We rent out bench-top pick-and-place cells to small factories and training workshops. Hirers crash the arms, push the jaws open by hand and return units without cleaning them. We need a pneumatic angular two-jaw gripper for the end of these arms. It must survive that treatment and be overhauled on our bench between hires. We will take 1,500 a year.

The cells work indoors, in dry dust and light oil mist. They supply filtered air through a 5/2 valve with flow controls.

The gripper must fit what we already own:

- The adapter plate has two M2.5 screw holes 17 mm apart, with centring sleeves 5 h7 × 2.4 mm.
- Each finger bolts to the outer face of its jaw by two M3 screws 6 mm apart, with the same sleeves.
- Hoses use M3 push-in fittings.
- Position switches are 4 mm round, magnetic, 24 V, and sense about 6 mm behind the nose.

| Need | Target or limit |
|---|---|
| Air supply | 6 bar, 8 bar at most |
| Payload | 0.1 kg, held at the outer finger screws with jaws parallel, friction 0.1, lifted at 1 g |
| Rated piston speed | 200 mm/s |
| Opening of each jaw | at least 35° from parallel |
| Closing of each jaw | at least 1° past parallel |
| Gap between parallel jaws | at least 10 mm |
| Body width × depth | 28 × 20 mm at most |
| Length, jaws shut | 48 mm at most |
| Span over open jaws, without fingers | 50 mm at most |
| Mass, without fingers | 55 g at most |
| Push on an open jaw | 100 N outward at the outer finger screw, no damage |
| Position signals | open and shut told apart |
| Life between overhauls | 5 million cycles |
| Overhaul | every seal changeable with hand tools |
| Factory cost | €80 at most |

## Design

**What the jaws must deliver**

Lifting 0.1 kg at 1 g takes 0.1 × 2 × 9.81 = 1.96 N of friction. Two faces at friction 0.1 must therefore press with 9.8 N each. I put the outer finger screw 15 mm from the pivot, so each jaw needs 9.8 × 15 = 147 N mm.

The hard case is the hirer's thumb. 100 N at 15 mm is 1,500 N mm on one jaw, with the piston against its stop. That load sizes the steel parts; gripping hardly stresses them.

**One piston, two slotted levers**

A wedge with return springs would use few parts, but the springs take force from one direction. A double-acting piston drives both ways. Links could join it to the jaws, at the price of extra pins and joints. I use a yoke on the rod instead. It carries two 2 mm rollers, and each jaw is a bell crank with an open slot over its roller.

The pivots stand 9 mm from the centre and the rollers 3 mm, giving a 6 mm lever. The slots are square to the rod at mid-stroke. A stroke of 4.45 mm then swings each jaw 2 × atan(2.225/6) = 40.7°: 38° open to 2.7° past parallel. With jaws 6 mm thick, the parallel gap is 18 − 6 = 12 mm.

**Why the bore is 12 mm**

Shutting is the weaker stroke, because the 4.5 mm rod takes some of the area. At 6 bar a 12 mm bore gives 0.6 × 97.2 = 58 N. I allow 7 N for seal drag, which leaves 51 N.

Near parallel the slot angle adds 10%, and pin friction takes about 3%. Each jaw gets 51.3 × 3 × 1.10 × 0.97 = 164 N mm, or 11 N at the outer screw. A 10 mm bore would leave 31 N and press with under 7 N, so it fails. A 5 mm lever in the 12 mm bore gives about 9.1 N and also fails.

Opening has the full area and 68 N.

**The body is the cylinder**

A separate cylinder would add an end wall, a joint and perhaps 8 mm, taking the 43 mm length past 48 mm. I bore the cylinder straight into the body, which measures 24 × 18 × 32 mm.

Aluminium 6061-T6 keeps the body near 23 g; the same 8.5 cm³ in steel would weigh about 66 g and break the mass limit alone. A casting would still need its bore, threads and pivot holes machined, and only 1,500 a year would share its tooling. So the body is milled from bar and bored on a lathe. It is then hard anodised for wear, and its bore is honed. The bore is cut 0.03 mm over size for the coat, and a relief at its floor gives the hone room to run out.

**Jaws and yoke against the thumb**

With the jaw open, the roller bears 6.4 mm from the pivot and takes 1,500 / 6.4 = 234 N. Simple bending at the root of the slot's upper prong is 234 × 1.51 / (3 × 1.285² / 6) = 430 MPa. Aluminium 6061 would yield. I choose stainless 420, hardened to about 50 HRC. With the notch I estimate 620 MPa, about half its yield, still to be tested.

The slot is milled before hardening. Wire-cutting it afterwards would be truer but dearer. The €80 aim decides this, and I accept slot and pivot play worth about half a degree at the jaw. The sides and pivot bore are ground after hardening.

Each jaw turns on a 3 mm hardened dowel. Even if finger and roller loads added directly, its double shear would be 334 / (2 × 7.07) = 24 MPa.

Rod and yoke are one piece of tempered stainless 420 with a yield of 600 MPa. The shank is turned and the yoke milled. I estimate 350 MPa at the sharp corners of the neck, also to be tested.

**A piston that can be put in**

The 10.4 mm yoke cannot pass the 4.8 mm rod passage, so the rod enters from the jaw end and the piston from the top. One M2.5 countersunk screw joins them. The piston sits on the rod's own running diameter, with an O-ring between them.

The turned brass piston runs in the anodised bore, and the rod in a pressed bronze bush. When both jaws carry alike, the sideways forces on the rollers cancel. The channel stops the yoke turning by more than about 1.3°.

Both stops are nitrile washers 0.8 mm thick. The opening cushion is only 8 mm across, so shutting air starts on 63 mm², more than half the bore's area.

**Air, switches and dust**

Two M3 ports sit on one side, each narrowing to a 0.8 mm airway. At 200 mm/s the air in it moves at about 0.2 × 113 / 0.50 = 45 m/s, so the airway does not limit the rated speed. The upper airway opens into a 12.8 mm bore, which the piston seal passes without touching during assembly.

A ring magnet rides above the piston, caged by a brass holder. Its middle stands 7 mm above the switch slots' floors when open and 11.4 mm when shut. Two slots let each end have its own switch. The gripper needs no wiring of its own.

A flush stainless plate, laser cut, covers the yoke from below. The channel stays open at both sides, where the jaws swing.

**Assembly and overhaul**

The rod seal and bush go in from the top. The rod, with its rollers, comes up from below. Cushion, piston, magnet holder and screw follow from above. With the piston held down, each jaw slides over its roller from the side, swings up and receives its pivot pin. The cover, circlip and dust plate close the unit.

A knob lets pliers draw the cover. The piston and cover seals are reached from the top. For the rod seal, the cover, piston, plate, pivot pins, jaws and rod come out first. The bush stays pressed in, so this seal must be picked out and replaced through the 4.8 mm passage.

**Check against the brief**

- **Fits:** met as drawn. The mounting holes stand 2 × 8.5 = 17 mm apart and the finger holes 15 − 9 = 6 mm, all with 5 mm seats 1.3 mm deep for half a sleeve. The ports are M3 and the switch slots 4.2 mm wide.
- **Air supply:** to be tested for leaks at 8 bar, where the cover pushes with 0.8 × 129 = 103 N, about 8 MPa on the circlip groove.
- **Payload:** 11 N against 9.8 N. The margin rests on the assumed seal drag, so it is to be tested.
- **Speed:** 200 mm/s, to be tested.
- **Opening and gap:** met, at 38° against 35° and 12 mm against 10 mm.
- **Closing past parallel:** not yet shown against the 1° limit. It is 2.7° nominally, but play can take half a degree, and 0.1 mm of stroke is worth 0.8°. Both together leave 2.7 − 0.5 − 0.8 = 1.4°. Jaws set to open 39° would keep only 0.4°, so I give up 1° of opening, which still has 38 − 0.5 − 0.8 = 36.7° at worst. One thickness of bumper serves every unit only if rod, piston, holder, bumper, cover and circlip groove together keep within that 0.1 mm. Their tolerances must be added up, or bumpers graded by thickness.
- **Sizes:** met, with a body of 24 × 18 mm (limit 28 × 20), a length of 43.1 mm (48) and a span of 44.7 mm (50).
- **Mass:** met on an estimate of 46 g against 55 g.
- **Thumb load:** to be tested. With air at 8 bar, the cushion carries 220 + 90 = 310 N on 30 mm², about 10 MPa, and may take a set. If so, a polyurethane one must replace it.
- **Crashes:** not shown. The buyer must give the arm's crash force; jaws, pivots and mounting screws can then be worked out for it.
- **Signals:** to be tested with the switches. Both slots break into the mounting holes: the left switch can stop on the screw, 0.25 mm above its floor, and the right one has almost no floor. Each must be set by its signal.
- **Life:** to be tested.
- **Overhaul:** to be tested. The rod seal is slow and awkward to change through its passage, and repeated pin changes may wear the aluminium holes, which would then need steel bushes.
- **Cost:** not costed. The bored body, bar stock and jaw slots milled before hardening serve it, but quotes must be had before release.

One hazard stays open. The gripper does not lock, so lost air drops the part, perhaps on a hand. The hirer's instructions must say: "This gripper lets go when its air is lost. Keep hands from under it. Never carry sharp or hot parts." A non-return valve in the shutting hose, piloted open by the opening air, would hold the part, but a hirer pushing the jaws open would then squeeze the trapped air past 8 bar, so it needs a relief valve too. The buyer must decide whether the cells get both.

Other weak spots remain to be settled. Force 30 mm from the pivot is half that at 15 mm, so long fingers need pads or must enclose the part. With 8 g fingers I would hold the piston below 0.4 m/s by the host's flow controls. Only 0.6 mm of metal separates the lower port thread from a mounting counterbore, so fittings must not be forced, and a shallower counterbore with a longer screw should thicken it. Dirt can enter the sides of the channel, and the rod has no wiper. The life test must include dust and oil mist; if they cause wear, a wiper or side covers must be added.

design.py (build123d, millimetres) builds the pieces and their assembly, and ends with product, the parts list, where each made piece names the folder of its shop programs. Its other words: bodies: what moves as one, the first standing still; joins: how the copies of a body hold; joints: a tree, each at 0 in the pose drawn; flexible: thin and springy; stops: copies that meet at the end of a range; loops: pins that close a linkage; cables: drawn only; order: each copy with the way it comes from, and how far; show: about six seconds of the product at work; stands: false if it is held, hung or bolted down; mounted: what a wall, door or bench holds; along: threaded on before the wire is fixed; yearly: how many are made in a year; spec: the ratings, loads, sizes and flows of such a product; turn: leaves its place by turning; drives: what moves each axis; tools: tool points with their payload.

FILE: design.py
"""Pneumatic angular two-jaw gripper, 12 mm bore, double acting, with a magnet piston."""

from math import atan, cos, degrees, pi, radians, sin, sqrt, tan

from build123d import *


# ---- Body. Heights count from its jaw end; the front is -y. ----
BODY_W, BODY_D, BODY_H = 24, 18, 32
BODY_R = 1  # upright edges and the edges of the jaw end
EDGE_BREAK = 0.2
CHANNEL_W, CHANNEL_H, CHANNEL_CHAMFER = 7, 10.2, 0.25
POCKET_L, POCKET_TOP, POCKET_R = 12.2, 12.1, 1.6  # room for the yoke when the jaws are shut
PIVOT_X, PIVOT_Z = 9, 7
PIVOT_D, PIVOT_END, PIVOT_MOUTH = 3, 2.5, 3.2  # ISO 8734 dowel, the flat of its chamfered end, and its hole's mouth
PRESS = 0.02  # interference of the pivot pins
MOUNT_X, MOUNT_Z, MOUNT_BORE = 8.5, 14, 5  # counterbores for ISO 4762 M2.5
MOUNT_D, MOUNT_BORE_DEPTH = 2.7, 9
SLEEVE_D, SLEEVE_MOUTH = 5, 5.2  # H7 seats for centring sleeves 5 h7 x 2.4, which locate the fingers on the jaws
SLEEVE_DEPTH = 1.3  # two more seats in the rear face locate the gripper on its host
M3_D, M3_PITCH = 3, 0.5  # the ports for push-in fittings, and the finger holes
PORT_Y, PORT_MOUTH = -3, 3.2
OPEN_PORT_Z, SHUT_PORT_Z = 26.8, 18.6
PORT_THREAD, PORT_DEPTH = 4, 4.8
AIRWAY_D, OPEN_AIRWAY_Z, SHUT_AIRWAY_Z = 0.8, 26.7, 17.8  # they throttle the piston to about 0.6 m/s
M3_CORE = M3_D - M3_PITCH
SENSOR_X, SENSOR_Y = 10, 5  # a slot at the left rear and one at the right front
SENSOR_MOUTH, SENSOR_END_Z = 3.2, 15.4
SENSOR_D, SENSOR_FLOOR_Z, SENSOR_MOUTH_DEPTH = 4.2, 15, 1.4  # C-slot for 4 mm round magnetic switches
DRILL_POINT = 140  # left in the sensor slots and the rod

# ---- Cylinder ----
BORE_D, BORE_FLOOR, BORE_TOP = 12, 16.5, 25.2  # H8 and Ra 0.3 as coated and honed
COAT_ROOM = 0.03  # on the diameters from the bore to the mouth: the hard coat takes it up
STROKE = 4.45  # it ends with the jaws past parallel, and clear of the centre plate while the bumper gives
RELIEF_D, RELIEF_W, RELIEF_CHAMFER = 12.6, 1.4, 0.3  # the hone's run-out, which takes the lower airway
COVER_BORE_D = 12.8  # takes the upper airway, and is wider than the piston seal that passes it
MOUTH_D, COVER_SEAT = 14, 29.3
CLIP_GROOVE_D, CLIP_GROOVE_W, CLIP_LIP = 14.6, 1.15, 1  # groove for DIN 472 14 x 1, with room for the coat
LEAD_ANGLE, COVER_LEAD, ROD_LEAD = 20, 0.8, 0.6  # lead-ins for the seals
BUSH_D, BUSH_L, BUSH_CHAMFER, BUSH_PRESS = 8, 2.3, 0.3, 0.04
ROD_SEAL_POCKET_D, SMALL_GROOVE_W = 6.1, 1.3  # for O-rings with a 1 mm cord
ROD_D, ROD_PASSAGE_D = 4.5, 4.8
PASSAGE_MOUTH, PASSAGE_ANGLE = 5.5, 118  # leads the rod in, and clears the radius at its root
ROD_PLAY = 0.05  # the bush closes by a quarter of this when it is pressed in

# ---- Centre plate, flush with the jaw end ----
PLATE_W, PLATE_D, PLATE_R = 10.5, 14, 1
PLATE_T = 0.46  # 26 gauge sheet
PLATE_GAP, BOND_LINE = 0.15, 0.05  # round it in its seat, and the adhesive film on its back
PLATE_SEAT = PLATE_T + BOND_LINE

# ---- Jaw. The pivot is its origin, the finger points to -z and the arm to +x. ----
JAW_OPEN = 38  # the rest of the swing takes the jaws past parallel, by 1.4 degrees at worst
JAW_L, JAW_T, JAW_HEEL = 18, 6, 5.5
JAW_CHAMFER, JAW_TIP_R = 0.15, 0.25
JAW_PLAY = 0.1  # between the cheeks
JAW_W = CHANNEL_W - JAW_PLAY
FINGER_MOUTH, FINGER_HOLES = 3.3, (9, 15)  # from the pivot
PIN_PLAY, SLOT_PLAY = 0.02, 0.03  # of the pivot bore and the slot on their pins: half a degree at the jaw
PIN_LEAD = 0.3  # lead-in of the pivot bore
ARM_W, ARM_ROOT, ARM_ROOT_R, ARM_L = 3, 2.8, 0.75, 7
ARM_HEAD, ARM_LIP = 2.3, 2.1  # above and below the middle of the slot
BACK_SLOPE = 25  # from the hub down to the arm's neck, to clear the roof of the channel
ARM_NECK_R, ARM_TIP_R, SLOT_END = 1.7, 0.8, 5.9
SLOT_CHAMFER, ARM_BEVEL = 0.3, 0.4  # lead the arm over its drive pin and into its fork

# ---- Rod, with the yoke as its head, and drive pins ----
DRIVE_X, DRIVE_D, DRIVE_L, DRIVE_END_R = 3, 2, 6.8, 0.3  # needle rollers, kept in the yoke by the cheeks
EYE_PLAY, EYE_WALL = 0.01, 1.2  # the yoke's eyes round them
YOKE_L, YOKE_H = 2 * (DRIVE_X + EYE_WALL) + DRIVE_D, DRIVE_D + 2 * EYE_WALL
YOKE_R, YOKE_CHAMFER, YOKE_WEB = 0.6, 0.3, 2.1
YOKE_PLAY, FORK_PLAY = 0.2, 0.4  # in the channel, and round a jaw's arm
YOKE_W, FORK_W = CHANNEL_W - YOKE_PLAY, ARM_W + FORK_PLAY
FORK_R, FORK_LEAD = 1.25, 0.4
ROOT_R = 0.4  # between rod and yoke
SCREW_D, SCREW_PITCH, SCREW_L = 2.5, 0.45, 8  # ISO 10642 M2.5 x 8 holds the piston
SCREW_HEAD, SCREW_KEY, SCREW_SOCKET, SCREW_HOLE = 5.6, 1.5, 1.1, 2.7
ROD_TAPPED, ROD_DRILLED = 6.2, 7.2
LEVER = PIVOT_X - DRIVE_X
SWING = degrees(atan(STROKE / 2 / LEVER))  # of the slot, to each side of square to the rod
ARM_ANGLE = JAW_OPEN - SWING

# ---- Piston stack ----
CUSHION_D, CUSHION_T = 8, 0.8  # it leaves half the bore's area to the air that starts the stroke
SLIP = 0.06  # on diameter: piston and cover in their bores
PISTON_L, PISTON_LAND = 3.8, 0.6  # the land above the seal
PISTON_FOOT_D, PISTON_FOOT_L = 8.5, 0.6  # lands on the cushion
PISTON_GROOVE_D, PISTON_GROOVE_W = 9.45, 1.9  # for an O-ring 9 x 1.5
PILOT_PLAY, PILOT_L, PILOT_LAND, PILOT_LEAD = 0.02, 3.5, 1.7, 0.3  # the rod's running diameter centres the piston
MAGNET_D, MAGNET_BORE, MAGNET_T = 9, 6, 1.5
MAGNET_PLAY, MAGNET_GAP = 0.2, 0.1  # round its hub and over the piston, so that it is never clamped
PISTON_BOSS_L, HOLDER_FLANGE = 0.5, 0.7  # the boss enters the magnet, and the holder's hub stands on it
HUB_D = MAGNET_BORE - MAGNET_PLAY
HOLDER_L = MAGNET_GAP + MAGNET_T + HOLDER_FLANGE - PISTON_BOSS_L
SMALL_CHAMFER = 0.15

# ---- End cover, bumper and circlip ----
COVER_L, COVER_LAND = 3.1, 0.5
COVER_PLAY = 0.1  # under its flange, to let the circlip in; the air holds it up against the circlip
COVER_GROOVE_D = 11.15  # for an O-ring 11 x 1
COVER_RECESS_D = 9.5  # room for the magnet
KNOB_D, KNOB_H = 5.5, 1.8  # for pliers; the squeezed circlip passes over it
BUMPER_D, BUMPER_BORE, BUMPER_T = 7, 3, 0.8  # ends the shutting stroke
BUMPER_SEAT_D, BUMPER_SEAT_L = 7.1, 0.4
CLIP_T, CLIP_BACK, CLIP_OFFSET, CLIP_GAP_ANGLE = 1, 1.9, 0.4, 14  # DIN 472 14 x 1
CLIP_LUG_D, CLIP_HOLE_D, CLIP_LUG_R, CLIP_LUG_ANGLE = 3.4, 1.7, 5.2, 35

# ---- O-rings, as bore and cord ----
PISTON_SEAL, COVER_SEAL, ROD_SEAL = (9, 1.5), (11, 1), (4.3, 1)  # squeezed by 13, 17 and 17 per cent

# ---- Heights that follow, with the jaws open ----
DRIVE_Z = PIVOT_Z - STROKE / 2
PISTON_Z = BORE_FLOOR + CUSHION_T
PISTON_GROOVE_Z = PISTON_L - PISTON_LAND - PISTON_GROOVE_W
ROD_L = PISTON_Z + PILOT_L - DRIVE_Z
MAGNET_Z = PISTON_Z + PISTON_L + MAGNET_GAP
HOLDER_Z = PISTON_Z + PISTON_L + PISTON_BOSS_L
SCREW_Z = HOLDER_Z + HOLDER_L
BUMPER_Z = SCREW_Z + STROKE
CLIP_GROOVE_Z = BODY_H - CLIP_LIP - CLIP_GROOVE_W
CLIP_Z = BODY_H - CLIP_LIP - CLIP_T
COVER_Z = CLIP_Z - COVER_L
COVER_SPIGOT = COVER_SEAT + COVER_PLAY - COVER_Z
COVER_ROOF = BUMPER_Z + BUMPER_T - COVER_Z
BUSH_Z = BORE_FLOOR - BUSH_L
ROD_SEAL_Z = BUSH_Z - SMALL_GROOVE_W
BODY_Z = ((JAW_L - JAW_TIP_R) * cos(radians(JAW_OPEN)) + (JAW_T / 2 - JAW_TIP_R) * sin(radians(JAW_OPEN))
          + JAW_TIP_R - PIVOT_Z)  # the jaw end above the tips of the open jaws
LEAD_SLOPE = tan(radians(LEAD_ANGLE))
PISTON_LEAD = (COVER_BORE_D - BORE_D) / 2 / LEAD_SLOPE
PILOT_D = ROD_D - ROD_PLAY + PILOT_PLAY

ON_BASE = (Align.CENTER, Align.CENTER, Align.MIN)
FRONT = Plane.XZ.offset(BODY_D / 2)
REAR = Plane(origin=(0, BODY_D / 2, 0), x_dir=(-1, 0, 0), z_dir=(0, 1, 0))
LEFT = Plane(origin=(-BODY_W / 2, 0, 0), x_dir=(0, -1, 0), z_dir=(-1, 0, 0))
RIGHT = Plane.YZ.offset(BODY_W / 2)


def point_length(d):
    return d / 2 / tan(radians(DRILL_POINT / 2))


def half_section(points):
    """The half section of a round piece, from (radius, height) corners."""
    with BuildSketch(Plane.XZ) as section:
        Polygon(*points, align=None)
    return section.sketch


def cylinder_wall():
    """Mouth, cover seat, cover bore and bore as they are cut: (radius, height) corners from the top down."""
    mouth, cover, bore = ((d + COAT_ROOM) / 2 for d in (MOUTH_D, COVER_BORE_D, BORE_D))
    return [(mouth + EDGE_BREAK, BODY_H), (mouth, BODY_H - EDGE_BREAK), (mouth, COVER_SEAT),
            (cover + COVER_LEAD * LEAD_SLOPE, COVER_SEAT), (cover, COVER_SEAT - COVER_LEAD),
            (cover, BORE_TOP + PISTON_LEAD), (bore, BORE_TOP), (bore, BORE_FLOOR + RELIEF_W + RELIEF_CHAMFER)]


def gland_wall():
    """Bush seat and rod seal pocket, likewise."""
    return [(BUSH_D / 2 + BUSH_CHAMFER, BORE_FLOOR), (BUSH_D / 2, BORE_FLOOR - BUSH_CHAMFER), (BUSH_D / 2, BUSH_Z),
            (ROD_SEAL_POCKET_D / 2, BUSH_Z), (ROD_SEAL_POCKET_D / 2, ROD_SEAL_Z)]


def make_body():
    with BuildPart() as body:
        with BuildSketch():
            Rectangle(BODY_W, BODY_D)
        extrude(amount=BODY_H)
        fillet(body.edges().filter_by(Axis.Z) + body.edges().group_by(Axis.Z)[0], BODY_R)
        chamfer(body.edges().group_by(Axis.Z)[-1], EDGE_BREAK)

        # jaw channel, chamfered along the jaw end and up each side
        half, c = CHANNEL_W / 2, CHANNEL_CHAMFER
        with BuildSketch(Plane.YZ):
            Polygon((-half - c, 0), (half + c, 0), (half, c), (half, CHANNEL_H), (-half, CHANNEL_H), (-half, c), align=None)
        extrude(amount=BODY_W / 2, both=True, mode=Mode.SUBTRACT)
        for side in (LEFT, RIGHT):
            with BuildSketch(side):
                Rectangle(CHANNEL_W + 2 * c, CHANNEL_H, align=(Align.CENTER, Align.MIN))
            with BuildSketch(side.offset(-c)):
                Rectangle(CHANNEL_W, CHANNEL_H, align=(Align.CENTER, Align.MIN))
            loft(mode=Mode.SUBTRACT)

        # the yoke's pocket and the centre plate's seat
        with BuildSketch(Plane.XY.offset(CHANNEL_H)):
            RectangleRounded(POCKET_L, CHANNEL_W, POCKET_R)
        extrude(amount=POCKET_TOP - CHANNEL_H, mode=Mode.SUBTRACT)
        with BuildSketch():
            RectangleRounded(PLATE_W + 2 * PLATE_GAP, PLATE_D + 2 * PLATE_GAP, PLATE_R + PLATE_GAP)
        extrude(amount=PLATE_SEAT, mode=Mode.SUBTRACT)

        # cylinder, with its relief, the rod's gland and passage, and the circlip groove
        revolve(half_section([
            (0, BODY_H), *cylinder_wall(), (RELIEF_D / 2, BORE_FLOOR + RELIEF_W), (RELIEF_D / 2, BORE_FLOOR), *gland_wall(), (0, ROD_SEAL_Z),
        ]), Axis.Z, mode=Mode.SUBTRACT)
        with Locations(Plane.XY.offset(POCKET_TOP).reverse()):
            CounterSinkHole(ROD_PASSAGE_D / 2, PASSAGE_MOUTH / 2, ROD_SEAL_Z - POCKET_TOP, PASSAGE_ANGLE)
        with Locations((0, 0, CLIP_GROOVE_Z)):
            Cylinder((CLIP_GROOVE_D + COAT_ROOM) / 2, CLIP_GROOVE_W, align=ON_BASE, mode=Mode.SUBTRACT)

        # sensor slots
        with Locations((-SENSOR_X, SENSOR_Y, SENSOR_FLOOR_Z), (SENSOR_X, -SENSOR_Y, SENSOR_FLOOR_Z)):
            Cylinder(SENSOR_D / 2, BODY_H, align=ON_BASE, mode=Mode.SUBTRACT)
            Cone(0, SENSOR_D / 2, point_length(SENSOR_D), align=(Align.CENTER, Align.CENTER, Align.MAX), mode=Mode.SUBTRACT)
        with BuildSketch(LEFT, RIGHT):
            SlotCenterPoint((-SENSOR_Y, BODY_H), (-SENSOR_Y, SENSOR_END_Z), SENSOR_MOUTH)
        extrude(amount=-SENSOR_MOUTH_DEPTH, mode=Mode.SUBTRACT)

        # mounting holes, pivot holes, and the seats for the centring sleeves
        with Locations(FRONT):
            with Locations((-MOUNT_X, MOUNT_Z), (MOUNT_X, MOUNT_Z)):
                CounterBoreHole(MOUNT_D / 2, MOUNT_BORE / 2, MOUNT_BORE_DEPTH)
            with Locations((-PIVOT_X, PIVOT_Z), (PIVOT_X, PIVOT_Z)):
                CounterSinkHole((PIVOT_D - PRESS) / 2, PIVOT_MOUTH / 2, counter_sink_angle=90)
        with Locations(REAR):
            with Locations((-MOUNT_X, MOUNT_Z), (MOUNT_X, MOUNT_Z)):
                CounterSinkHole(SLEEVE_D / 2, SLEEVE_MOUTH / 2, SLEEVE_DEPTH, counter_sink_angle=90)

        # air ports, each with its airway, which ends clear of the piston seal's way
        with Locations(LEFT):
            with Locations((-PORT_Y, OPEN_PORT_Z), (-PORT_Y, SHUT_PORT_Z)):
                CounterSinkHole(M3_D / 2, PORT_MOUTH / 2, PORT_THREAD, counter_sink_angle=90)
                Hole(M3_CORE / 2, PORT_DEPTH)
            with Locations((-PORT_Y, OPEN_AIRWAY_Z), (-PORT_Y, SHUT_AIRWAY_Z)):
                Hole(AIRWAY_D / 2, BODY_W / 2)
    return body.part


def on_arm(along, across=0, angle=ARM_ANGLE):
    """A place on the jaw's arm, or on another line through its pivot, as (x, z) of the jaw."""
    a = radians(angle)
    return along * cos(a) - across * sin(a), along * sin(a) + across * cos(a)


def jaw_outline():
    """The bell crank: finger, hub, web and the head of the arm."""
    half = JAW_T / 2
    head_along, head_across = on_arm(SLOT_END, 0, ARM_ANGLE + BACK_SLOPE)
    neck = on_arm(head_along - sqrt(ARM_HEAD**2 - (half - head_across) ** 2), half, -BACK_SLOPE)
    back, head = on_arm(0, half, -BACK_SLOPE), on_arm(SLOT_END, ARM_HEAD)
    tips = [on_arm(ARM_L, -ARM_LIP), on_arm(ARM_L, ARM_HEAD)]
    with BuildSketch() as outline:
        with BuildLine():
            Polyline((-half, 0), (-half, -JAW_L), (half, -JAW_L), (half, -JAW_HEEL), *tips, head)
            RadiusArc(head, neck, -ARM_HEAD)
            Line(neck, back)
            RadiusArc(back, (-half, 0), -half)
        make_face()
        fillet([outline.vertices().sort_by_distance(tip)[0] for tip in tips], ARM_TIP_R)
        fillet(outline.vertices().sort_by_distance(neck)[0], ARM_NECK_R)
        fillet(outline.vertices().group_by(Axis.Y)[0], JAW_TIP_R)
    return outline.sketch


def make_jaw():
    arm = Plane.XZ.rotated((0, -ARM_ANGLE, 0))
    slot = DRIVE_D + SLOT_PLAY
    with BuildPart() as jaw:
        with BuildSketch(Plane.XZ):
            add(jaw_outline())
        extrude(amount=JAW_W / 2, both=True)
        chamfer(jaw.edges().group_by(Axis.Y)[0] + jaw.edges().group_by(Axis.Y)[-1], JAW_CHAMFER)

        # the arm is thinned from both sides, and its tips are bevelled, to enter the yoke
        with BuildSketch(Plane(origin=(0, 0, 0), x_dir=arm.x_dir, z_dir=arm.y_dir)):
            with Locations((ARM_ROOT + ARM_L / 2, 0)):
                with GridLocations(0, ARM_W + JAW_W, 1, 2):
                    RectangleRounded(ARM_L, JAW_W, ARM_ROOT_R)
            with Locations((ARM_L, ARM_W / 2), (ARM_L, -ARM_W / 2)):
                RegularPolygon(ARM_BEVEL, 4)
        extrude(amount=ARM_L, both=True, mode=Mode.SUBTRACT)

        with BuildSketch(arm):
            SlotCenterPoint((ARM_L, 0), (SLOT_END, 0), slot)
            with Locations((ARM_L, 0)):
                RegularPolygon(slot / 2 + SLOT_CHAMFER, 4)
        extrude(amount=ARM_W, both=True, mode=Mode.SUBTRACT)

        # pivot bore; finger holes, countersunk in the inner face, with sleeve seats in the outer
        with Locations(Plane.XZ.offset(JAW_W / 2), Plane.ZX.offset(JAW_W / 2)):
            CounterSinkHole((PIVOT_D + PIN_PLAY) / 2, PIVOT_D / 2 + PIN_LEAD, JAW_W / 2, counter_sink_angle=90)
        with Locations([Plane((JAW_T / 2, 0, -reach), z_dir=(1, 0, 0)) for reach in FINGER_HOLES]):
            CounterSinkHole(M3_D / 2, FINGER_MOUTH / 2, JAW_T, counter_sink_angle=90)
        with Locations([Plane((-JAW_T / 2, 0, -reach), z_dir=(-1, 0, 0)) for reach in FINGER_HOLES]):
            CounterSinkHole(SLEEVE_D / 2, SLEEVE_MOUTH / 2, SLEEVE_DEPTH, counter_sink_angle=90)
    return jaw.part


def make_rod():
    """Yoke and rod in one piece. The drive pins lie at height 0."""
    half, r = YOKE_H / 2, (ROD_D - ROD_PLAY) / 2
    with BuildPart() as rod:
        with BuildSketch():
            RectangleRounded(YOKE_L, YOKE_W, YOKE_R)
        extrude(amount=half, both=True)
        chamfer(rod.edges().group_by(Axis.Z)[-1], YOKE_CHAMFER)
        revolve(half_section([(0, half), (r, half), (r, ROD_L - ROD_LEAD), (r - ROD_LEAD * LEAD_SLOPE, ROD_L), (0, ROD_L)]), Axis.Z)
        fillet(rod.edges().filter_by(GeomType.CIRCLE).sort_by_distance((0, 0, half))[0], ROOT_R)

        # a fork for each jaw, with a lead-in at its mouth
        with BuildSketch():
            with GridLocations(YOKE_WEB + YOKE_L, 0, 2, 1):
                RectangleRounded(YOKE_L, FORK_W, FORK_R)
            with GridLocations(YOKE_L, FORK_W, 2, 2):
                RegularPolygon(FORK_LEAD, 4)
        extrude(amount=half + ROOT_R, both=True, mode=Mode.SUBTRACT)

        # eyes for the drive pins, and the blind thread for the piston's screw
        with Locations(Plane.XZ.offset(YOKE_W / 2)):
            with GridLocations(2 * DRIVE_X, 0, 2, 1):
                CounterSinkHole((DRIVE_D + EYE_PLAY) / 2, DRIVE_D / 2 + SMALL_CHAMFER, counter_sink_angle=90)
        core = SCREW_D - SCREW_PITCH
        with Locations((0, 0, ROD_L)):
            CounterSinkHole(SCREW_D / 2, SCREW_HOLE / 2, ROD_TAPPED, counter_sink_angle=90)
            Hole(core / 2, ROD_DRILLED)
        with Locations((0, 0, ROD_L - ROD_DRILLED)):
            Cone(0, core / 2, point_length(core), align=(Align.CENTER, Align.CENTER, Align.MAX), mode=Mode.SUBTRACT)
    return rod.part


def make_magnet_holder():
    """Its flange cages the magnet on top of the piston, and meets the bumper."""
    with BuildPart() as holder:
        Cylinder(HUB_D / 2, HOLDER_L, align=ON_BASE)
        with Locations((0, 0, HOLDER_L - HOLDER_FLANGE)):
            Cylinder(MAGNET_D / 2, HOLDER_FLANGE, align=ON_BASE)
        rims = holder.edges().filter_by(GeomType.CIRCLE).group_by(Axis.Z)
        chamfer(rims[0] + rims[-1], SMALL_CHAMFER)
        with Locations((0, 0, HOLDER_L)):
            CounterSinkHole(SCREW_HOLE / 2, SCREW_HEAD / 2, counter_sink_angle=90)
    return holder.part


def make_piston():
    r, foot, boss, c = (BORE_D - SLIP) / 2, PISTON_FOOT_D / 2, HUB_D / 2, EDGE_BREAK
    top = PISTON_L + PISTON_BOSS_L
    with BuildPart() as piston:
        revolve(half_section([
            (0, 0), (foot, 0), (foot, PISTON_FOOT_L), (r - c, PISTON_FOOT_L), (r, PISTON_FOOT_L + c), (r, PISTON_L - c), (r - c, PISTON_L),
            (boss, PISTON_L), (boss, top - c), (boss - c, top), (0, top),
        ]), Axis.Z)
        with BuildSketch(Plane.XZ):
            with Locations((PISTON_GROOVE_D / 2, PISTON_GROOVE_Z)):
                Rectangle(BORE_D, PISTON_GROOVE_W, align=Align.MIN)
        revolve(axis=Axis.Z, mode=Mode.SUBTRACT)

        # the pilot bore, with the groove for the O-ring that seals it to the rod, and the screw's hole
        with Locations(Plane.XY.reverse()):
            CounterSinkHole(PILOT_D / 2, PILOT_D / 2 + PILOT_LEAD, PILOT_L, counter_sink_angle=90)
            Hole(SCREW_HOLE / 2)
        with Locations((0, 0, PILOT_LAND)):
            Cylinder(ROD_SEAL_POCKET_D / 2, SMALL_GROOVE_W, align=ON_BASE, mode=Mode.SUBTRACT)
    return piston.part


def make_rod_bush():
    with BuildPart() as bush:
        Cylinder((BUSH_D + BUSH_PRESS) / 2, BUSH_L, align=ON_BASE)
        chamfer(bush.edges().group_by(Axis.Z)[0], BUSH_CHAMFER)
        Hole(ROD_D / 2)
        chamfer(bush.edges().filter_by(GeomType.CIRCLE).group_by(SortBy.RADIUS)[0], SMALL_CHAMFER)
    return bush.part


def make_end_cover():
    spigot, flange, knob, c = (COVER_BORE_D - SLIP) / 2, (MOUTH_D - 2 * SLIP) / 2, KNOB_D / 2, EDGE_BREAK
    top = COVER_L + KNOB_H
    with BuildPart() as cover:
        revolve(half_section([
            (0, 0), (spigot - c, 0), (spigot, c), (spigot, COVER_SPIGOT), (flange, COVER_SPIGOT), (flange, COVER_L),
            (knob, COVER_L), (knob, top - c), (knob - c, top), (0, top),
        ]), Axis.Z)
        with BuildSketch(Plane.XZ):
            with Locations((COVER_GROOVE_D / 2, COVER_LAND)):
                Rectangle(BORE_D, SMALL_GROOVE_W, align=Align.MIN)
        revolve(axis=Axis.Z, mode=Mode.SUBTRACT)
        with Locations(Plane.XY.reverse()):
            CounterBoreHole(BUMPER_SEAT_D / 2, COVER_RECESS_D / 2, COVER_ROOF - BUMPER_SEAT_L, COVER_ROOF)
    return cover.part


def make_centre_plate():
    with BuildPart() as plate:
        with BuildSketch():
            RectangleRounded(PLATE_W, PLATE_D, PLATE_R)
        extrude(amount=PLATE_T)
    return plate.part


# ---- Bought parts ----
def make_dowel(d, length, end):
    with BuildPart() as dowel:
        Cylinder(d / 2, length)
        chamfer(dowel.edges().filter_by(GeomType.CIRCLE), (d - end) / 2)
    return dowel.part


def make_roller():
    with BuildPart() as roller:
        Cylinder(DRIVE_D / 2, DRIVE_L)
        fillet(roller.edges().filter_by(GeomType.CIRCLE), DRIVE_END_R)
    return roller.part


def make_screw():
    r, head, c = SCREW_D / 2, SCREW_HEAD / 2, SCREW_D / 10
    with BuildPart() as screw:
        revolve(half_section([(0, 0), (head, 0), (r, r - head), (r, c - SCREW_L), (r - c, -SCREW_L), (0, -SCREW_L)]), Axis.Z)
        with BuildSketch():
            RegularPolygon(SCREW_KEY / 2, 6, major_radius=False)
        extrude(amount=-SCREW_SOCKET, mode=Mode.SUBTRACT)
    return screw.part


def make_o_ring(bore, cord):
    # at its free size, though its groove stretches and squeezes it
    with BuildPart() as ring:
        Torus((bore + cord) / 2, cord / 2)
    return ring.part


def make_flat_ring(outside, inside, thickness):
    with BuildPart() as ring:
        Cylinder(outside / 2, thickness, align=ON_BASE)
        Hole(inside / 2)
    return ring.part


def make_magnet():
    with BuildPart() as magnet:
        add(make_flat_ring(MAGNET_D, MAGNET_BORE, MAGNET_T))
        chamfer(magnet.edges().filter_by(GeomType.CIRCLE), SMALL_CHAMFER)
    return magnet.part


def make_circlip():
    # as it sits in its groove, with round lugs
    outer = CLIP_GROOVE_D / 2
    with BuildPart() as clip:
        with BuildSketch():
            Circle(outer)
            with Locations((CLIP_OFFSET, 0)):
                Circle(outer - CLIP_BACK + CLIP_OFFSET, mode=Mode.SUBTRACT)
            with PolarLocations(CLIP_LUG_R, 2, -CLIP_LUG_ANGLE, 4 * CLIP_LUG_ANGLE):
                Circle(CLIP_LUG_D / 2)
                Circle(CLIP_HOLE_D / 2, mode=Mode.SUBTRACT)
            Polygon((0, 0), *[Vector(2 * outer, 0).rotate(Axis.Z, s * (CLIP_LUG_ANGLE - CLIP_GAP_ANGLE)) for s in (-1, 1)],
                    align=None, mode=Mode.SUBTRACT)
        extrude(amount=CLIP_T)
    return clip.part


def at(z, x=0, y=0):
    """A place in the product, from a height on the body."""
    return [x, y, BODY_Z + z]


if __name__ == "__main__":
    jaw, rod_seal = make_jaw(), make_o_ring(*ROD_SEAL)
    pivot_pin, drive_pin = make_dowel(PIVOT_D, BODY_D, PIVOT_END), make_roller()
    assembly = Compound(children=[
        Location(at(0)) * make_body(),  # Body-1
        Location(at(PIVOT_Z, -PIVOT_X), (0, JAW_OPEN, 0)) * jaw,  # Jaw-1
        Location(at(PIVOT_Z, PIVOT_X), (0, -JAW_OPEN, 180)) * jaw,  # Jaw-2
        *[Location(at(PIVOT_Z, s * PIVOT_X), (90, 0, 0)) * pivot_pin for s in (-1, 1)],  # Pivot pin
        Location(at(0)) * make_centre_plate(),  # Centre plate-1
        Location(at(DRIVE_Z)) * make_rod(),  # Rod-1
        *[Location(at(DRIVE_Z, s * DRIVE_X), (90, 0, 0)) * drive_pin for s in (-1, 1)],  # Drive pin
        Location(at(ROD_SEAL_Z + SMALL_GROOVE_W / 2)) * rod_seal,  # Rod seal-1
        Location(at(BUSH_Z)) * make_rod_bush(),  # Rod bush-1
        Location(at(BORE_FLOOR)) * make_flat_ring(CUSHION_D, ROD_D, CUSHION_T),  # Cushion washer-1
        Location(at(PISTON_Z)) * make_piston(),  # Piston-1
        Location(at(PISTON_Z + PISTON_GROOVE_Z + PISTON_GROOVE_W / 2)) * make_o_ring(*PISTON_SEAL),  # Piston seal-1
        Location(at(PISTON_Z + PILOT_LAND + SMALL_GROOVE_W / 2)) * rod_seal,  # Rod seal-2
        Location(at(MAGNET_Z)) * make_magnet(),  # Magnet-1
        Location(at(HOLDER_Z)) * make_magnet_holder(),  # Magnet holder-1
        Location(at(SCREW_Z)) * make_screw(),  # Piston screw-1
        Location(at(BUMPER_Z)) * make_flat_ring(BUMPER_D, BUMPER_BORE, BUMPER_T),  # Bumper-1
        Location(at(COVER_Z)) * make_end_cover(),  # End cover-1
        Location(at(COVER_Z + COVER_LAND + SMALL_GROOVE_W / 2)) * make_o_ring(*COVER_SEAL),  # Cover seal-1
        Location(at(CLIP_Z)) * make_circlip(),  # Circlip-1
    ])

# Rating: 6 bar, 8 at most.
BAR, MOST_BAR = 6, 8
BORE_AREA, RING_AREA = pi / 4 * BORE_D**2, pi / 4 * (BORE_D**2 - ROD_D**2)  # at 6 bar, 68 N open the jaws and 58 N shut them
SEAL_DRAG = 7  # N, an estimate for the two sliding O-rings, greased
PULL, MOST_PULL = (bar / 10 * RING_AREA - SEAL_DRAG for bar in (BAR, MOST_BAR))
THUMB = 100  # N on an open jaw, with the piston on its stop
UP, DOWN = [0, 0, 1], [0, 0, -1]
SLOT_WAY = [cos(radians(SWING)), -sin(radians(SWING))]
GRIP_X = PIVOT_X + FINGER_HOLES[1] * sin(radians(JAW_OPEN)) - JAW_T / 2 * cos(radians(JAW_OPEN))
GRIP_Z = PIVOT_Z - FINGER_HOLES[1] * cos(radians(JAW_OPEN)) - JAW_T / 2 * sin(radians(JAW_OPEN))
NBR = {"material": "rubber NBR", "finish": "black rubber"}
DOWEL = {"material": "bearing steel 100Cr6", "finish": "polished steel"}

product = {
    "name": "Pneumatic angular two-jaw gripper",
    "yearly": 1500,
    "pieces": {
        "Body": {"folder": "body", "material": "aluminium 6061-T6", "finish": "black anodised"},
        "Jaw": {"folder": "jaw", "material": "stainless steel 420", "finish": "stainless steel"},
        "Centre plate": {"folder": "centre_plate", "material": "stainless spring steel 301", "finish": "stainless steel"},
        # the rod's 420 is X20Cr13 +QT800, tempered as sold to a yield of 600 MPa
        "Rod": {"folder": "rod", "material": "stainless steel 420", "finish": "stainless steel",
                "threads": [{"male": False, "d": SCREW_D, "pitch": SCREW_PITCH, "from": [0, 0, ROD_L], "to": [0, 0, ROD_L - ROD_TAPPED]}]},
        "Piston": {"folder": "piston", "material": "brass C360", "finish": "brass"},
        "Magnet holder": {"folder": "magnet_holder", "material": "brass C360", "finish": "brass"},
        "Rod bush": {"folder": "rod_bush", "material": "phosphor bronze", "finish": "bronze"},
        "End cover": {"folder": "end_cover", "material": "aluminium 6061-T6", "finish": "aluminium"},
        "Pivot pin": {"bought": "ISO8734 3x18 hardened and ground dowel pin", "grams": 1.0, **DOWEL},
        "Drive pin": {"bought": "needle roller 2 x 6.8, hardened and ground, with rounded ends", "grams": 0.17, **DOWEL},
        "Piston screw": {"bought": "ISO10642 M2.5x8", "material": "stainless steel 304", "finish": "stainless steel"},
        "Magnet": {"bought": "ring magnet NdFeB N45 9 x 6 x 1.5, magnetised along its axis", "finish": "nickel", "grams": 0.4},
        "Cushion washer": {"bought": "flat washer NBR 90, 4.5 x 8 x 0.8", "grams": 0.04, **NBR},
        "Bumper": {"bought": "flat washer NBR 90, 3 x 7 x 0.8", "grams": 0.03, **NBR},
        "Piston seal": {"bought": "ORING 9x1.5", **NBR},
        "Rod seal": {"bought": "ORING 4.3x1", **NBR},
        "Cover seal": {"bought": "ORING 11x1", **NBR},
        "Circlip": {"bought": "DIN472 14x1 internal circlip", "material": "spring steel", "finish": "blackened steel", "grams": 0.5, "flexible": True},
    },
    "bodies": {
        "body": ["Body-1"],
        "piston": ["Rod-1", "Drive pin-1", "Drive pin-2", "Magnet holder-1", "Magnet-1", "Piston-1", "Piston seal-1", "Rod seal-2", "Piston screw-1"],
        "left jaw": ["Jaw-1"],
        "right jaw": ["Jaw-2"],
    },
    "joins": [
        ["Pivot pin-1", "Body-1", "press"], ["Pivot pin-2", "Body-1", "press"], ["Rod bush-1", "Body-1", "press"],
        ["Circlip-1", "Body-1", "snap"], ["Magnet-1", "Magnet holder-1", "glue"], ["Bumper-1", "End cover-1", "glue"],
        ["Centre plate-1", "Body-1", "glue"],  # pressure-sensitive acrylic film, laminated on the plate
        ["Piston screw-1", "Rod-1", "glue"],  # medium-strength thread locker, precoated on the screw
    ],
    "joints": [
        {"name": "piston", "type": "slide", "on": "body", "moves": "piston", "at": at(PISTON_Z), "axis": UP, "range": [0, STROKE]},
        {"name": "left jaw", "type": "hinge", "on": "body", "moves": "left jaw", "at": at(PIVOT_Z, -PIVOT_X), "axis": [0, -1, 0], "range": [0, 2 * SWING]},
        {"name": "right jaw", "type": "hinge", "on": "body", "moves": "right jaw", "at": at(PIVOT_Z, PIVOT_X), "axis": [0, 1, 0], "range": [0, 2 * SWING]},
    ],
    "stops": [
        {"joint": "piston", "at": 0, "between": ["Piston-1", "Cushion washer-1"]},
        {"joint": "piston", "at": STROKE, "between": ["Magnet holder-1", "Bumper-1"]},  # shut, each jaw stands 2.7 degrees past parallel
    ],
    "loops": [
        {"type": "slot", "between": [name, "piston"], "at": at(DRIVE_Z, s * DRIVE_X), "axis": [0, 1, 0], "along": [-s * SLOT_WAY[0], 0, SLOT_WAY[1]]}
        for name, s in (("left jaw", -1), ("right jaw", 1))
    ],
    # The cylinder is rated by its weaker, gripping stroke, less the seals' drag: at 6 bar, and at 8 as the peak.
    "drives": [{"joint": "piston", "by": ["Body-1", "Piston-1"], "rated": round(PULL, 1), "peak": round(MOST_PULL, 1), "speed": 200}],
    # Parallel jaws press with 11 N each at the outer finger hole, 11 times the payload's weight.
    "tools": [{"on": "Jaw-1", "at": at(GRIP_Z, -GRIP_X), "payload_kg": 0.1}],
    # Supply: compressed air, 6 bar, from the host's 5/2 valve; the upper M3 port opens, the lower one shuts.
    # Sensing: the host's 24 V solid-state magnetic switches, which sense about 6 behind their noses, slide into the two side slots.
    # The magnet's middle stands 7 above the slots' floors with the jaws open, and 11.45 with them shut. The gripper has no wiring of its own.
    "cables": [],
    "order": [
        {"put": ["Body-1"]},
        {"put": ["Rod seal-1"], "from": UP, "travel": 25},
        {"put": ["Rod bush-1"], "from": UP, "travel": 25},
        {"group": "pinned rod", "steps": [
            {"put": ["Rod-1"]},
            {"put": ["Drive pin-1", "Drive pin-2"], "from": [0, -1, 0], "travel": 10},  # greased
        ]},
        {"put": ["@pinned rod"], "from": DOWN, "travel": 28},
        {"put": ["Cushion washer-1"], "from": UP, "travel": 20},
        {"group": "sealed piston", "steps": [
            {"put": ["Piston-1"]},
            {"put": ["Rod seal-2"], "from": DOWN, "travel": 6},
            {"put": ["Piston seal-1"], "from": UP, "travel": 8},
        ]},
        {"put": ["@sealed piston"], "from": UP, "travel": 18},
        {"group": "magnet", "steps": [
            {"put": ["Magnet holder-1"]},
            {"put": ["Magnet-1"], "from": DOWN, "travel": 5},
        ]},
        {"put": ["@magnet"], "from": UP, "travel": 15},
        # 0.35 N m; the channel holds the yoke within 1.3 degrees, so its forks stay in line with the jaws
        {"put": ["Piston screw-1"], "from": UP, "travel": 20},
        # with the piston held on its cushion, each jaw slides over its drive pin from the side, then swings up until its bore meets the pivot holes
        *[{"put": [copy], "from": [s, 0, 0], "travel": 20, "turn": {"at": at(DRIVE_Z, s * DRIVE_X), "axis": [0, s, 0], "angle": SWING}}
          for copy, s in (("Jaw-1", -1), ("Jaw-2", 1))],
        {"put": ["Pivot pin-1", "Pivot pin-2"], "from": [0, -1, 0], "travel": 22},
        {"group": "cover", "steps": [
            {"put": ["End cover-1"]},
            {"put": ["Bumper-1"], "from": DOWN, "travel": 6},
            {"put": ["Cover seal-1"], "from": DOWN, "travel": 6},
        ]},
        {"put": ["@cover"], "from": UP, "travel": 10},
        {"put": ["Circlip-1"], "from": UP, "travel": 6},
        # the plate is a dust cover, pressed on to degreased ledges; a blade from the open channel peels it off to let the rod out
        {"put": ["Centre plate-1"], "from": DOWN, "travel": 15},
    ],
    "show": [
        {"move": {"piston": STROKE}, "seconds": 1.2},
        {"move": {"piston": STROKE}, "seconds": 0.6},
        {"move": {"piston": 0}, "seconds": 1.2},
        {"move": {"piston": STROKE}, "seconds": 0.7},
        {"move": {"piston": 0}, "seconds": 0.7},
        {"move": {"piston": STROKE}, "seconds": 0.7},
        {"move": {"piston": 0}, "seconds": 0.9},
    ],
    "stands": False,
    "mounted": ["Body-1"],
    "spec": {
        "grams": 46,
        "size": [None, BODY_D, None],
        "mates": [["Body-1", "M3"], ["Body-1", f"holes {2 * MOUNT_X:g}"], ["Jaw-1", "M3"], ["Jaw-2", "M3"]],
        # each port reaches its end of the bore where its stroke starts, with the piston on the stop
        "flows": [
            {"of": "air", "bar": BAR, "in": at(OPEN_PORT_Z, 1 - BODY_W / 2, PORT_Y), "bore": 0.8,
             "out": at((PISTON_Z + PISTON_L + STROKE + COVER_Z) / 2, (BORE_D + MAGNET_D) / 4), "open": {"piston": STROKE}},
            {"of": "air", "bar": BAR, "in": at(SHUT_PORT_Z, 1 - BODY_W / 2, PORT_Y), "bore": 0.8,
             "out": at(BORE_FLOOR + CUSHION_T / 2, (BORE_D + CUSHION_D) / 4), "open": {"piston": 0}},
        ],
        "loads": [{"in": "Body-1", "bar": MOST_BAR}, {"joint": "piston", "newtons": round(MOST_BAR / 10 * BORE_AREA)},
                  {"on": "Jaw-1", "newtons": THUMB, "way": [-cos(radians(JAW_OPEN)), 0, sin(radians(JAW_OPEN))], "at": at(GRIP_Z, -GRIP_X)}],
        # N mm on each jaw at mid-stroke, the least of its swing; the pins' friction takes about 3 per cent more
        "work": [{"drive": "piston", "by": "fluid", "out": side, "travel": 40, "newtons": round(PULL * LEVER / 2), "rated": round(PULL, 1)}
                 for side in ("left jaw", "right jaw")],
    },
}
